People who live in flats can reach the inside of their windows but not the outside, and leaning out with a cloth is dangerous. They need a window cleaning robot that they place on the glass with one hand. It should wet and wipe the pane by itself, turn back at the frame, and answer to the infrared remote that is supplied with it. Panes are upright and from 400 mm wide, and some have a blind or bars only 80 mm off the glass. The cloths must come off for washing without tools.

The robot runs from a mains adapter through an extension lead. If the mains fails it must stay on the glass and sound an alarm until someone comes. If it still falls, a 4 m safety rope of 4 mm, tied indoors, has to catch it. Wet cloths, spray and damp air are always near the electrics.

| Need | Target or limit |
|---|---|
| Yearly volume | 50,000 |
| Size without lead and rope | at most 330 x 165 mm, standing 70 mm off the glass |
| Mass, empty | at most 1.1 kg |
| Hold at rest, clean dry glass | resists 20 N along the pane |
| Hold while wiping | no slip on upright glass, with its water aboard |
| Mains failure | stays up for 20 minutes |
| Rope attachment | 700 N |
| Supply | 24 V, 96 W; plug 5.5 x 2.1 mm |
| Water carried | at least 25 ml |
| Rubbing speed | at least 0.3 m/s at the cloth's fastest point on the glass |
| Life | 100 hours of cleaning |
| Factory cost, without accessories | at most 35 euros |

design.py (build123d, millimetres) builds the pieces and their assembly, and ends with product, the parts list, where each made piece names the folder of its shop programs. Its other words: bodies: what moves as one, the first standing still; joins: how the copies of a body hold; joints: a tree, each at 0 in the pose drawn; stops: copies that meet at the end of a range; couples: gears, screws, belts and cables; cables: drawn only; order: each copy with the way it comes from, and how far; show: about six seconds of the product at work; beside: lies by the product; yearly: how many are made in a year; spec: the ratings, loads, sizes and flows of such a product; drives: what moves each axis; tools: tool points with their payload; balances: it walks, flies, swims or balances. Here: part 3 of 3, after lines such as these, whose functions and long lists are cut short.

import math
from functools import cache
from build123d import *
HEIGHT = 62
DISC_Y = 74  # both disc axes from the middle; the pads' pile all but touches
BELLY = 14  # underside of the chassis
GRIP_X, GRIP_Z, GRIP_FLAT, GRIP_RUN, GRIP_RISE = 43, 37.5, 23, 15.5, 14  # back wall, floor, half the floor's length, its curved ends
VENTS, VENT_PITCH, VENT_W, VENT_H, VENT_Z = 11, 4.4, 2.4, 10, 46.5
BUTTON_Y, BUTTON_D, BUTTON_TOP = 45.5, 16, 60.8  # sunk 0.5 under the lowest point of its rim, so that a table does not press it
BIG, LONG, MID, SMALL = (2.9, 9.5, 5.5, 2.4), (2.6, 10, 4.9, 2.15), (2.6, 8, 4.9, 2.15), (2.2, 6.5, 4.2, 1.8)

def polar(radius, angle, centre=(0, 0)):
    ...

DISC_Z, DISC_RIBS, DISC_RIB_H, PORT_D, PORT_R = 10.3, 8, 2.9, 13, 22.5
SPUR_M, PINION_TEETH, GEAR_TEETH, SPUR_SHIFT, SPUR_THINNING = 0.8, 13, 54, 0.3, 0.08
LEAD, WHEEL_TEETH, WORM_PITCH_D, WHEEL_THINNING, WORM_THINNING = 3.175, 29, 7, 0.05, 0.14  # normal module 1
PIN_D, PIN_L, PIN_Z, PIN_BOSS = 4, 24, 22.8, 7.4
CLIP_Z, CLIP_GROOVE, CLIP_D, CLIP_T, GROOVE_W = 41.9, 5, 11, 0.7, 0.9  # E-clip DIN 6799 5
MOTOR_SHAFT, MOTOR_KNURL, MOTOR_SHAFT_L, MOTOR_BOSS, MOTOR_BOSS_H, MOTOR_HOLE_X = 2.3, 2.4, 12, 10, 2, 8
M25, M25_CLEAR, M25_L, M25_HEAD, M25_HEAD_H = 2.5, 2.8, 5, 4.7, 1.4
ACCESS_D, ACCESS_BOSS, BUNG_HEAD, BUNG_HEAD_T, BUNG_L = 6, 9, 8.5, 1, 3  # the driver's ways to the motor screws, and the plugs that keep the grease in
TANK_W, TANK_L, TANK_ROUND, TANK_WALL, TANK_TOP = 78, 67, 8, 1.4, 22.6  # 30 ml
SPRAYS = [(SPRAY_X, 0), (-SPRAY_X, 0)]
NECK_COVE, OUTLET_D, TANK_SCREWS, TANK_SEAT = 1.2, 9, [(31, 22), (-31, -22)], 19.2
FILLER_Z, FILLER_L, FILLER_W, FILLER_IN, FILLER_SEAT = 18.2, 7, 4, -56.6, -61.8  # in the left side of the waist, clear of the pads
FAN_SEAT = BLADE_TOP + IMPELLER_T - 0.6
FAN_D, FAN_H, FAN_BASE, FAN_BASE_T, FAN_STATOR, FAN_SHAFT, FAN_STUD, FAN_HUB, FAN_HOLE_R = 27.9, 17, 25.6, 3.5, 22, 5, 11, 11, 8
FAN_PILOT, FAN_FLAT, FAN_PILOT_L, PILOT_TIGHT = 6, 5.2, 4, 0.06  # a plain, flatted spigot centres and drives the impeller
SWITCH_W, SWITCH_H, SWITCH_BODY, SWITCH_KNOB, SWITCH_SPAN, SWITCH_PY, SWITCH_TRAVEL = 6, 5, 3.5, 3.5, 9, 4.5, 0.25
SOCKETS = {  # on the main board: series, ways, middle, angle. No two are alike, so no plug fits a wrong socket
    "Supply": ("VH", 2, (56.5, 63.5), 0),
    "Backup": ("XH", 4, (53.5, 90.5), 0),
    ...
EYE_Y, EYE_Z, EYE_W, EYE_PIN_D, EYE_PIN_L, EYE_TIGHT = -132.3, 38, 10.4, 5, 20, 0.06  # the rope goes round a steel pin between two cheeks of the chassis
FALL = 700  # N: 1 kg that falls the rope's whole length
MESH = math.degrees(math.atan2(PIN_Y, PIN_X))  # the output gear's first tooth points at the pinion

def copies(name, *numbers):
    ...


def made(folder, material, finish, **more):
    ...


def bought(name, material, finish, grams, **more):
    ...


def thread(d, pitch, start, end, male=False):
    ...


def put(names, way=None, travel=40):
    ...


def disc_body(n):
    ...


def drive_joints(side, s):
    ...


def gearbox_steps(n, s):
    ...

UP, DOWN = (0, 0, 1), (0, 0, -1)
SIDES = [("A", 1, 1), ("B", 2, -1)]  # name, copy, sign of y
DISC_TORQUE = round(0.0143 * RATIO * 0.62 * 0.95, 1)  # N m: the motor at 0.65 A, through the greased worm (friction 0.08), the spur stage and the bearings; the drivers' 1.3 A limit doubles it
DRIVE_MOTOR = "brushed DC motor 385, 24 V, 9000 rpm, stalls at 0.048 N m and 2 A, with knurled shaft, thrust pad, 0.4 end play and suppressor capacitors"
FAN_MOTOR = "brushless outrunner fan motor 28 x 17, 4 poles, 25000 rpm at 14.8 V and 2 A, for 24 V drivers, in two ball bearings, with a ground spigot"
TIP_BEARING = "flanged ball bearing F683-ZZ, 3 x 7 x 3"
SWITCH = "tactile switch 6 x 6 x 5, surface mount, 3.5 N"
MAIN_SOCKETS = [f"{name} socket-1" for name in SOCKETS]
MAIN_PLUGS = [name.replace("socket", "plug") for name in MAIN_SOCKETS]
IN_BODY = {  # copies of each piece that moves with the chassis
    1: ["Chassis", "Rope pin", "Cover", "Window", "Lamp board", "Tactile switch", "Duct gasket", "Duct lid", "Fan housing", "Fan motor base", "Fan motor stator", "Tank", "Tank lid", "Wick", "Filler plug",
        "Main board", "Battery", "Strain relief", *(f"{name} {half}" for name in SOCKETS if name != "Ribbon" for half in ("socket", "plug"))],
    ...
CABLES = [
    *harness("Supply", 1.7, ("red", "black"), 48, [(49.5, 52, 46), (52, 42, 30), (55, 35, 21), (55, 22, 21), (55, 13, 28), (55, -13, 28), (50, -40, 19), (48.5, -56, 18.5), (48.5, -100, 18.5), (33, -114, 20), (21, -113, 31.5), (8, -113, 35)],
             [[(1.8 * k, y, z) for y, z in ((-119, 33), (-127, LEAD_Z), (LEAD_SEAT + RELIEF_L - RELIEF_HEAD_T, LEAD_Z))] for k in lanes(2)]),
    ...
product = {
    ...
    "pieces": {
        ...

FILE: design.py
        "Spray cap": made("spray_cap", "ABS", "black plastic"),
        "Spray washer": made("spray_washer", "silicone", "white rubber"),
        "Spray cushion": made("spray_cushion", "silicone", "white rubber"),
        "Wick": made("wick", "felt", "white felt"),
        "Wick pellet": made("wick_pellet", "felt", "white felt"),
        "Filler plug": made("filler_plug", "silicone", "black rubber"),
        "Battery foam": made("battery_foam", "foam", "black foam"),
        "Main board": made("main_board", "FR4", "green plastic"),
        "Lamp board": made("lamp_board", "FR4", "green plastic"),
        "Drive motor": bought(DRIVE_MOTOR, "steel", "zinc steel", 75, threads=[thread(M25, 0.45, [x, 0, 0], [x, 0, -3]) for x in (MOTOR_HOLE_X, -MOTOR_HOLE_X)]),
        "Motor shaft": bought(DRIVE_MOTOR, "steel", "steel", 0.5),
        "Fan motor base": bought(FAN_MOTOR, "aluminium 7075", "black anodised", 4.6, threads=[thread(M25, 0.45, [*polar(FAN_HOLE_R, 90 * k), 0], [*polar(FAN_HOLE_R, 90 * k), FAN_BASE_T]) for k in range(4)]),
        "Fan motor stator": bought(FAN_MOTOR, "copper on silicon steel", "copper", 13),
        "Fan motor bell": bought(FAN_MOTOR, "aluminium and steel", "grey anodised", 14, threads=[thread(FAN_SHAFT, 0.8, [0, 0, FAN_H + FAN_PILOT_L], [0, 0, FAN_H + FAN_STUD], True)]),
        "Bearing outer ring": {"bought": "BEARING 688"},
        "Bearing inner ring": {"bought": "BEARING 688"},
        "Tip bearing outer ring": bought(TIP_BEARING, "bearing steel 100Cr6", "steel", 0.38),
        "Tip bearing inner ring": bought(TIP_BEARING, "bearing steel 100Cr6", "steel", 0.15),
        "Gear pin": {"bought": f"ISO2338 {PIN_D}x{PIN_L}"},
        "Rope pin": {"bought": f"ISO2338 {EYE_PIN_D}x{EYE_PIN_L}", "material": "stainless steel A2", "finish": "stainless steel"},
        "Blanking plug": bought(f"push-in blanking plug for a {ACCESS_D} mm hole", "rubber NBR", "black rubber", 0.15),
        "Pad elastic": bought("braided elastic 5 x 1, 270 long, sewn to a ring and stretched by half", "rubber", "grey fabric", 1.3),
        "E-clip": {"bought": f"DIN6799 {CLIP_GROOVE}"},
        **{f"{name} screw": {"bought": f"TAPPING {size[0]}x{size[1]}"} for name, size in (("Cover", BIG), ("Gearbox", BIG), ("Gear lid", MID), ("Duct", MID), ("Fan", LONG), ("Tank", LONG), ("Board", SMALL))},
        "Motor screw": {"bought": f"ISO7380 M{M25}x{M25_L}"},  # motor and disc screws have a dry locking patch on the thread
        "Disc screw": {"bought": "ISO7045 M3x8", "material": "stainless steel A2", "finish": "stainless steel"},
        "Disc washer": {"bought": "ISO7089 M3", "material": "stainless steel A2", "finish": "stainless steel"},
        "Fan nut": {"bought": "ISO7040 M5"},
        "Atomiser": bought("ultrasonic mesh atomiser disc 16 mm, 110 kHz, 1.5 W, with leads", "stainless steel 316", "stainless steel", 0.8),
        "Battery": bought("lithium-ion battery pack 4S, 14.8 V, 700 mAh, 5 C, with protection board and thermistor", "lithium cells in shrink sleeve", "#2f66b8 plastic", 83),
        "Tactile switch": bought(SWITCH, "pa6", "black plastic", 0.25),
        "Switch plunger": bought(SWITCH, "pom", "grey plastic", 0.03),
        **{f"{name} socket": bought(f"JST {series} board socket, {ways} ways", "pa6", "#efe9d8 plastic", 0.15 * ways) for name, (series, ways, *_) in SOCKETS.items()},
        **{f"{name} plug": bought(f"JST {series} keyed plug, {ways} ways", "pa6", "white plastic", 0.1 * ways) for name, (series, ways, *_) in SOCKETS.items()},
        "Strain relief": bought("strain relief bushing, hole 8 x 7.3, round cord 3.8", "pa6", "black plastic", 0.54),
        "Lead socket": bought("DC line socket 5.5 x 2.1 with threaded barrel, 24 V 5 A, moulded on its lead", "PVC and brass", "black plastic", 7),
        "Carabiner": bought("snap hook DIN 5299 C 50 x 5, zinc steel", "mild steel", "zinc steel", 17),
    },
    "bodies": {
        **{f"disc {side}": disc_body(n) for side, n, _ in SIDES},
        "body": [f"{name}-{n + 1}" for count, names in IN_BODY.items() for name in names for n in range(count)],
        **{f"worm wheel {side}": [f"Worm wheel-{n}", f"Pinion-{n}"] for side, n, _ in SIDES},
        **{f"rotor {side}": [f"Motor shaft-{n}", f"Worm-{n}", f"Tip bearing inner ring-{n}"] for side, n, _ in SIDES},
        "fan": ["Fan motor bell-1", "Impeller-1", "Impeller shroud-1", "Fan nut-1"],
        "button": ["Power button-1", "Switch plunger-1"],
    },
    "joins": [
        ["Window-1", "Cover-1", "glue"], ["Duct gasket-1", "Duct lid-1", "glue"], ["Battery foam-1", "Chassis-1", "glue"], ["Battery foam-2", "Battery-1", "glue"],
        ["Impeller shroud-1", "Impeller-1", "weld"], ["Tank lid-1", "Tank-1", "weld"], ["Filler plug-1", "Tank-1", "press"], ["Strain relief-1", "Chassis-1", "snap"],
        ["Rope pin-1", "Chassis-1", "press"], ["Wick-1", "Tank-1", "press"], ["Impeller-1", "Fan motor bell-1", "press"], ["Pad ring-4", "Pad ring-3", "rests"],
        ["Tactile switch-1", "Lamp board-1", "solder"], ["Ribbon socket-2", "Lamp board-1", "solder"], ["Ribbon plug-2", "Ribbon socket-2", "press"],
        *[[name, "Main board-1", "solder"] for name in MAIN_SOCKETS],
        *[[a, b, "press"] for a, b in zip(MAIN_PLUGS, MAIN_SOCKETS)],  # all plugs hold by their contacts and a detent
        *[[f"{a}-{n}", f"{b}-{n}", how] for n in (1, 2) for a, b, how in (
            ("Worm", "Motor shaft", "press"), ("Tip bearing outer ring", "Gear case", "press"), ("Worm wheel", "Pinion", "press"), ("Output gear", "Output shaft", "press"),
            ("Disc seal", "Drive disc", "press"), ("Pad ring", "Drive disc", "snap"), ("Pad elastic", "Pad", "sew"))],
        *[[f"Spray cap-{n}", "Tank-1", "weld"] for n in (1, 2)],
        *[[f"Vent gasket-{n}", "Fan housing-1", "glue"] for n in (1, 2)],
        *[[f"Blanking plug-{k}", f"Gear case-{n}", "press"] for n in (1, 2) for k in (n, n + 2)],
        *[[f"Bearing {ring} ring-{k}", f"{seat}-{(k + 1) // 2}", "press"] for k in range(1, 5) for ring, seat in (("outer", "Gear case"), ("inner", "Output shaft"))],
    ],
    "joints": [
        *[joint for side, _, s in SIDES for joint in drive_joints(side, s)],
        {"name": "fan", "type": "hinge", "on": "body", "moves": "fan", "at": [0, 0, FAN_SEAT], "axis": [0, 0, -1]},
        {"name": "button", "type": "slide", "on": "body", "moves": "button", "at": [0, BUTTON_Y, HEIGHT], "axis": [0, 0, -1], "range": [0, SWITCH_TRAVEL]},
    ],
    "stops": [{"joint": "button", "at": SWITCH_TRAVEL, "between": ["Switch plunger-1", "Tactile switch-1"]}],  # the switch's own dome brings it back
    # Each train is listed from the disc back to the motor, which is what drives it
    "couples": [couple for side, n, _ in SIDES for couple in (
        {"follows": f"worm wheel {side}", "drive": f"disc {side}", "ratio": -GEAR_TEETH / PINION_TEETH, "between": [f"Pinion-{n}", f"Output gear-{n}"]},
        {"follows": f"rotor {side}", "drive": f"worm wheel {side}", "ratio": WHEEL_TEETH, "between": [f"Worm-{n}", f"Worm wheel-{n}"]})],
    "drives": [  # on an upright pane a disc's drive lifts 0.7 N m of body and drags the other pad; 70 rpm is its speed when lightly loaded
        *[{"joint": f"disc {side}", "by": [f"Drive motor-{n}", f"Motor shaft-{n}"], "rated": DISC_TORQUE, "peak": 2 * DISC_TORQUE, "speed": 70 * 6, "brake": False} for side, n, _ in SIDES],
        {"joint": "fan", "by": ["Fan motor stator-1", "Fan motor bell-1"], "rated": 0.01, "peak": 0.015, "speed": 25000 * 6, "brake": False},
    ],

    "tools": [{"on": f"Pad-{n}", "at": [0, s * DISC_Y, 0], "payload_kg": 0} for _, n, s in SIDES] + [{"on": "Tank-1", "at": [0, 0, (BELLY + TANK_TOP) / 2], "payload_kg": 0.03}],
    "cables": CABLES,
    "order": [
        *[step for _, n, s in SIDES for step in gearbox_steps(n, s)],
        {"group": "impeller", "steps": [put("Impeller-1"), put("Impeller shroud-1", DOWN, 10)]},
        {"group": "fan rotor", "steps": [put(["Fan motor base-1", "Fan motor stator-1", "Fan motor bell-1"]), put("@impeller", DOWN, 15), put("Fan nut-1", DOWN, 10)]},
        {"group": "fan", "steps": [
            put("Fan housing-1"), put("@fan rotor", DOWN, 30), put(copies("Motor screw", 5, 6, 7, 8), UP, 10), put("Vent gasket-1", (1, 0, 0), 6), put("Vent gasket-2", (-1, 0, 0), 6)]},
        {"group": "duct lid", "steps": [put("Duct lid-1"), put("Duct gasket-1", DOWN, 5)]},
        {"group": "tank", "steps": [
            put("Tank-1"), put("Wick-1", UP, 10), put("Tank lid-1", UP, 8), put(copies("Wick pellet", 1, 2), DOWN, 6), put(copies("Spray washer", 1, 2), DOWN, 5),
            put(copies("Atomiser", 1, 2), DOWN, 5), put(copies("Spray cushion", 1, 2), DOWN, 5), put(copies("Spray cap", 1, 2), DOWN, 8)]},
        {"group": "main board", "steps": [put("Main board-1"), put(MAIN_SOCKETS, UP, 5)]},
        {"group": "lamp board", "steps": [put("Lamp board-1"), put(["Tactile switch-1", "Switch plunger-1"], UP, 5), put("Ribbon socket-2", DOWN, 5), put("Ribbon plug-2", DOWN, 10)]},
        {"group": "cover", "steps": [
            put("Cover-1"), put("Window-1", UP, 5), put([*copies("Lamp lens", 1, 2, 3), "Power button-1"], DOWN, 35), put("@lamp board", DOWN, 35), put(copies("Board screw", 1, 2, 3, 4), DOWN, 30)]},
        *[{"group": f"disc {n}", "steps": [put(f"Drive disc-{n}"), put(f"Disc seal-{n}", UP, 5)]} for n in (1, 2)],
        *[{"group": f"cloth {n}", "steps": [put(f"Pad-{n}"), put(f"Pad elastic-{n}", UP, 8)]} for n in (1, 2)],
        *[{"group": f"pad {n}", "steps": [put(f"Pad ring-{n}"), put(f"@cloth {n}", DOWN, 15)]} for n in (1, 2)],
        put("Chassis-1"), put("Rope pin-1", (1, 0, 0), 25),
        # The DC lead is laid in its forks while they are open, before the gearbox covers them; it is threaded through the wall before its contacts go into the supply plug
        put("Strain relief-1", (0, -1, 0), 15), put("Lead socket-1", UP, 60),
        put("@duct lid", UP, 20), put(copies("Duct screw", 1, 2, 3, 4), UP, 25),
        put("@gearbox 1", UP), put("@gearbox 2", UP), put(copies("Gearbox screw", *range(1, 7)), UP, 30),
        put("@fan", UP, 25), put(copies("Fan screw", 1, 2, 3, 4), UP, 35),
        put("@tank", DOWN, 15), put(copies("Tank screw", 1, 2), DOWN, 22), put("Filler plug-1", (-1, 0, 0), 10),
        put("@main board", UP), put(copies("Board screw", 5, 6, 7), UP, 45),
        put("Battery foam-1", UP, 45), put("Battery-1", UP, 45), put("Battery foam-2", UP, 20),
        put(MAIN_PLUGS, UP),
        put("@cover", UP, 35), put(copies("Cover screw", *range(1, 9)), DOWN, 35),
        put("@disc 1", DOWN, 10), put("@disc 2", DOWN, 10), put(copies("Disc washer", 1, 2), DOWN, 5), put(copies("Disc screw", 1, 2), DOWN, 12),
        put("@pad 1", DOWN, 12), put("@pad 2", DOWN, 12),
        put("Carabiner-1", UP, 65), put("Pad ring-3", UP, 65), put("Pad ring-4", UP, 65),
    ],
    "balances": True,  # it walks from pad to pad, and stays on an upright pane only by its fan's suction; no foot is lifted
    "beside": ["Carabiner-1", "Lead socket-1", "Pad ring-3", "Pad ring-4"],
    "show": [
        {"move": {"button": SWITCH_TRAVEL}, "seconds": 0.3},
        {"move": {"button": 0, "fan": 720}, "light": True, "seconds": 0.7},
        {"move": {"disc A": 25, "disc B": 360, "fan": 2880}, "seconds": 1.3},
        {"move": {"disc A": -25, "disc B": -360, "fan": 6480}, "seconds": 2.4},
        {"move": {"disc A": 0, "disc B": 0, "fan": 8640}, "seconds": 1.3},
    ],
    "spec": {
        "size": [None, None, HEIGHT], "grams": 1025, "volts": 24, "watts": 96, "run_hours": 0.33,
        "loads": [
            {"on": "Rope pin-1", "newtons": FALL, "way": [0, -1, 0], "at": [0, EYE_Y, EYE_Z]},  # the rope stops a fall
            {"on": "Duct lid-1", "newtons": 15, "way": [0, 0, -1]},  # 2.8 kPa on the duct's 54 cm2
            *[{"on": f"Drive disc-{n}", "newtons": 24, "way": [0, 0, -1]} for n in (1, 2)],  # 2.8 kPa on a circle of 104
            *[{"joint": f"disc {side}", "newton_metres": DISC_TORQUE} for side, _, _ in SIDES]],
        "flows": [
            *[{"of": "air", "bar": 0.028, "in": [*polar(PORT_R, MESH + 90 * (1 - s), (0, s * DISC_Y)), DISC_Z], "out": [s * (GRIP_X - 1), 0, VENT_Z], "bore": 2} for _, _, s in SIDES],
            # From the filler to the wick over each outlet; the felt takes it on to the mesh
            *[{"of": "water", "bar": 0.01, "in": [FILLER_IN + 3, 0, FILLER_Z + 1], "out": [x, y + OUTLET_D / 2, FILLER_Z + 1], "bore": 3} for x, y in SPRAYS]],
    },
}
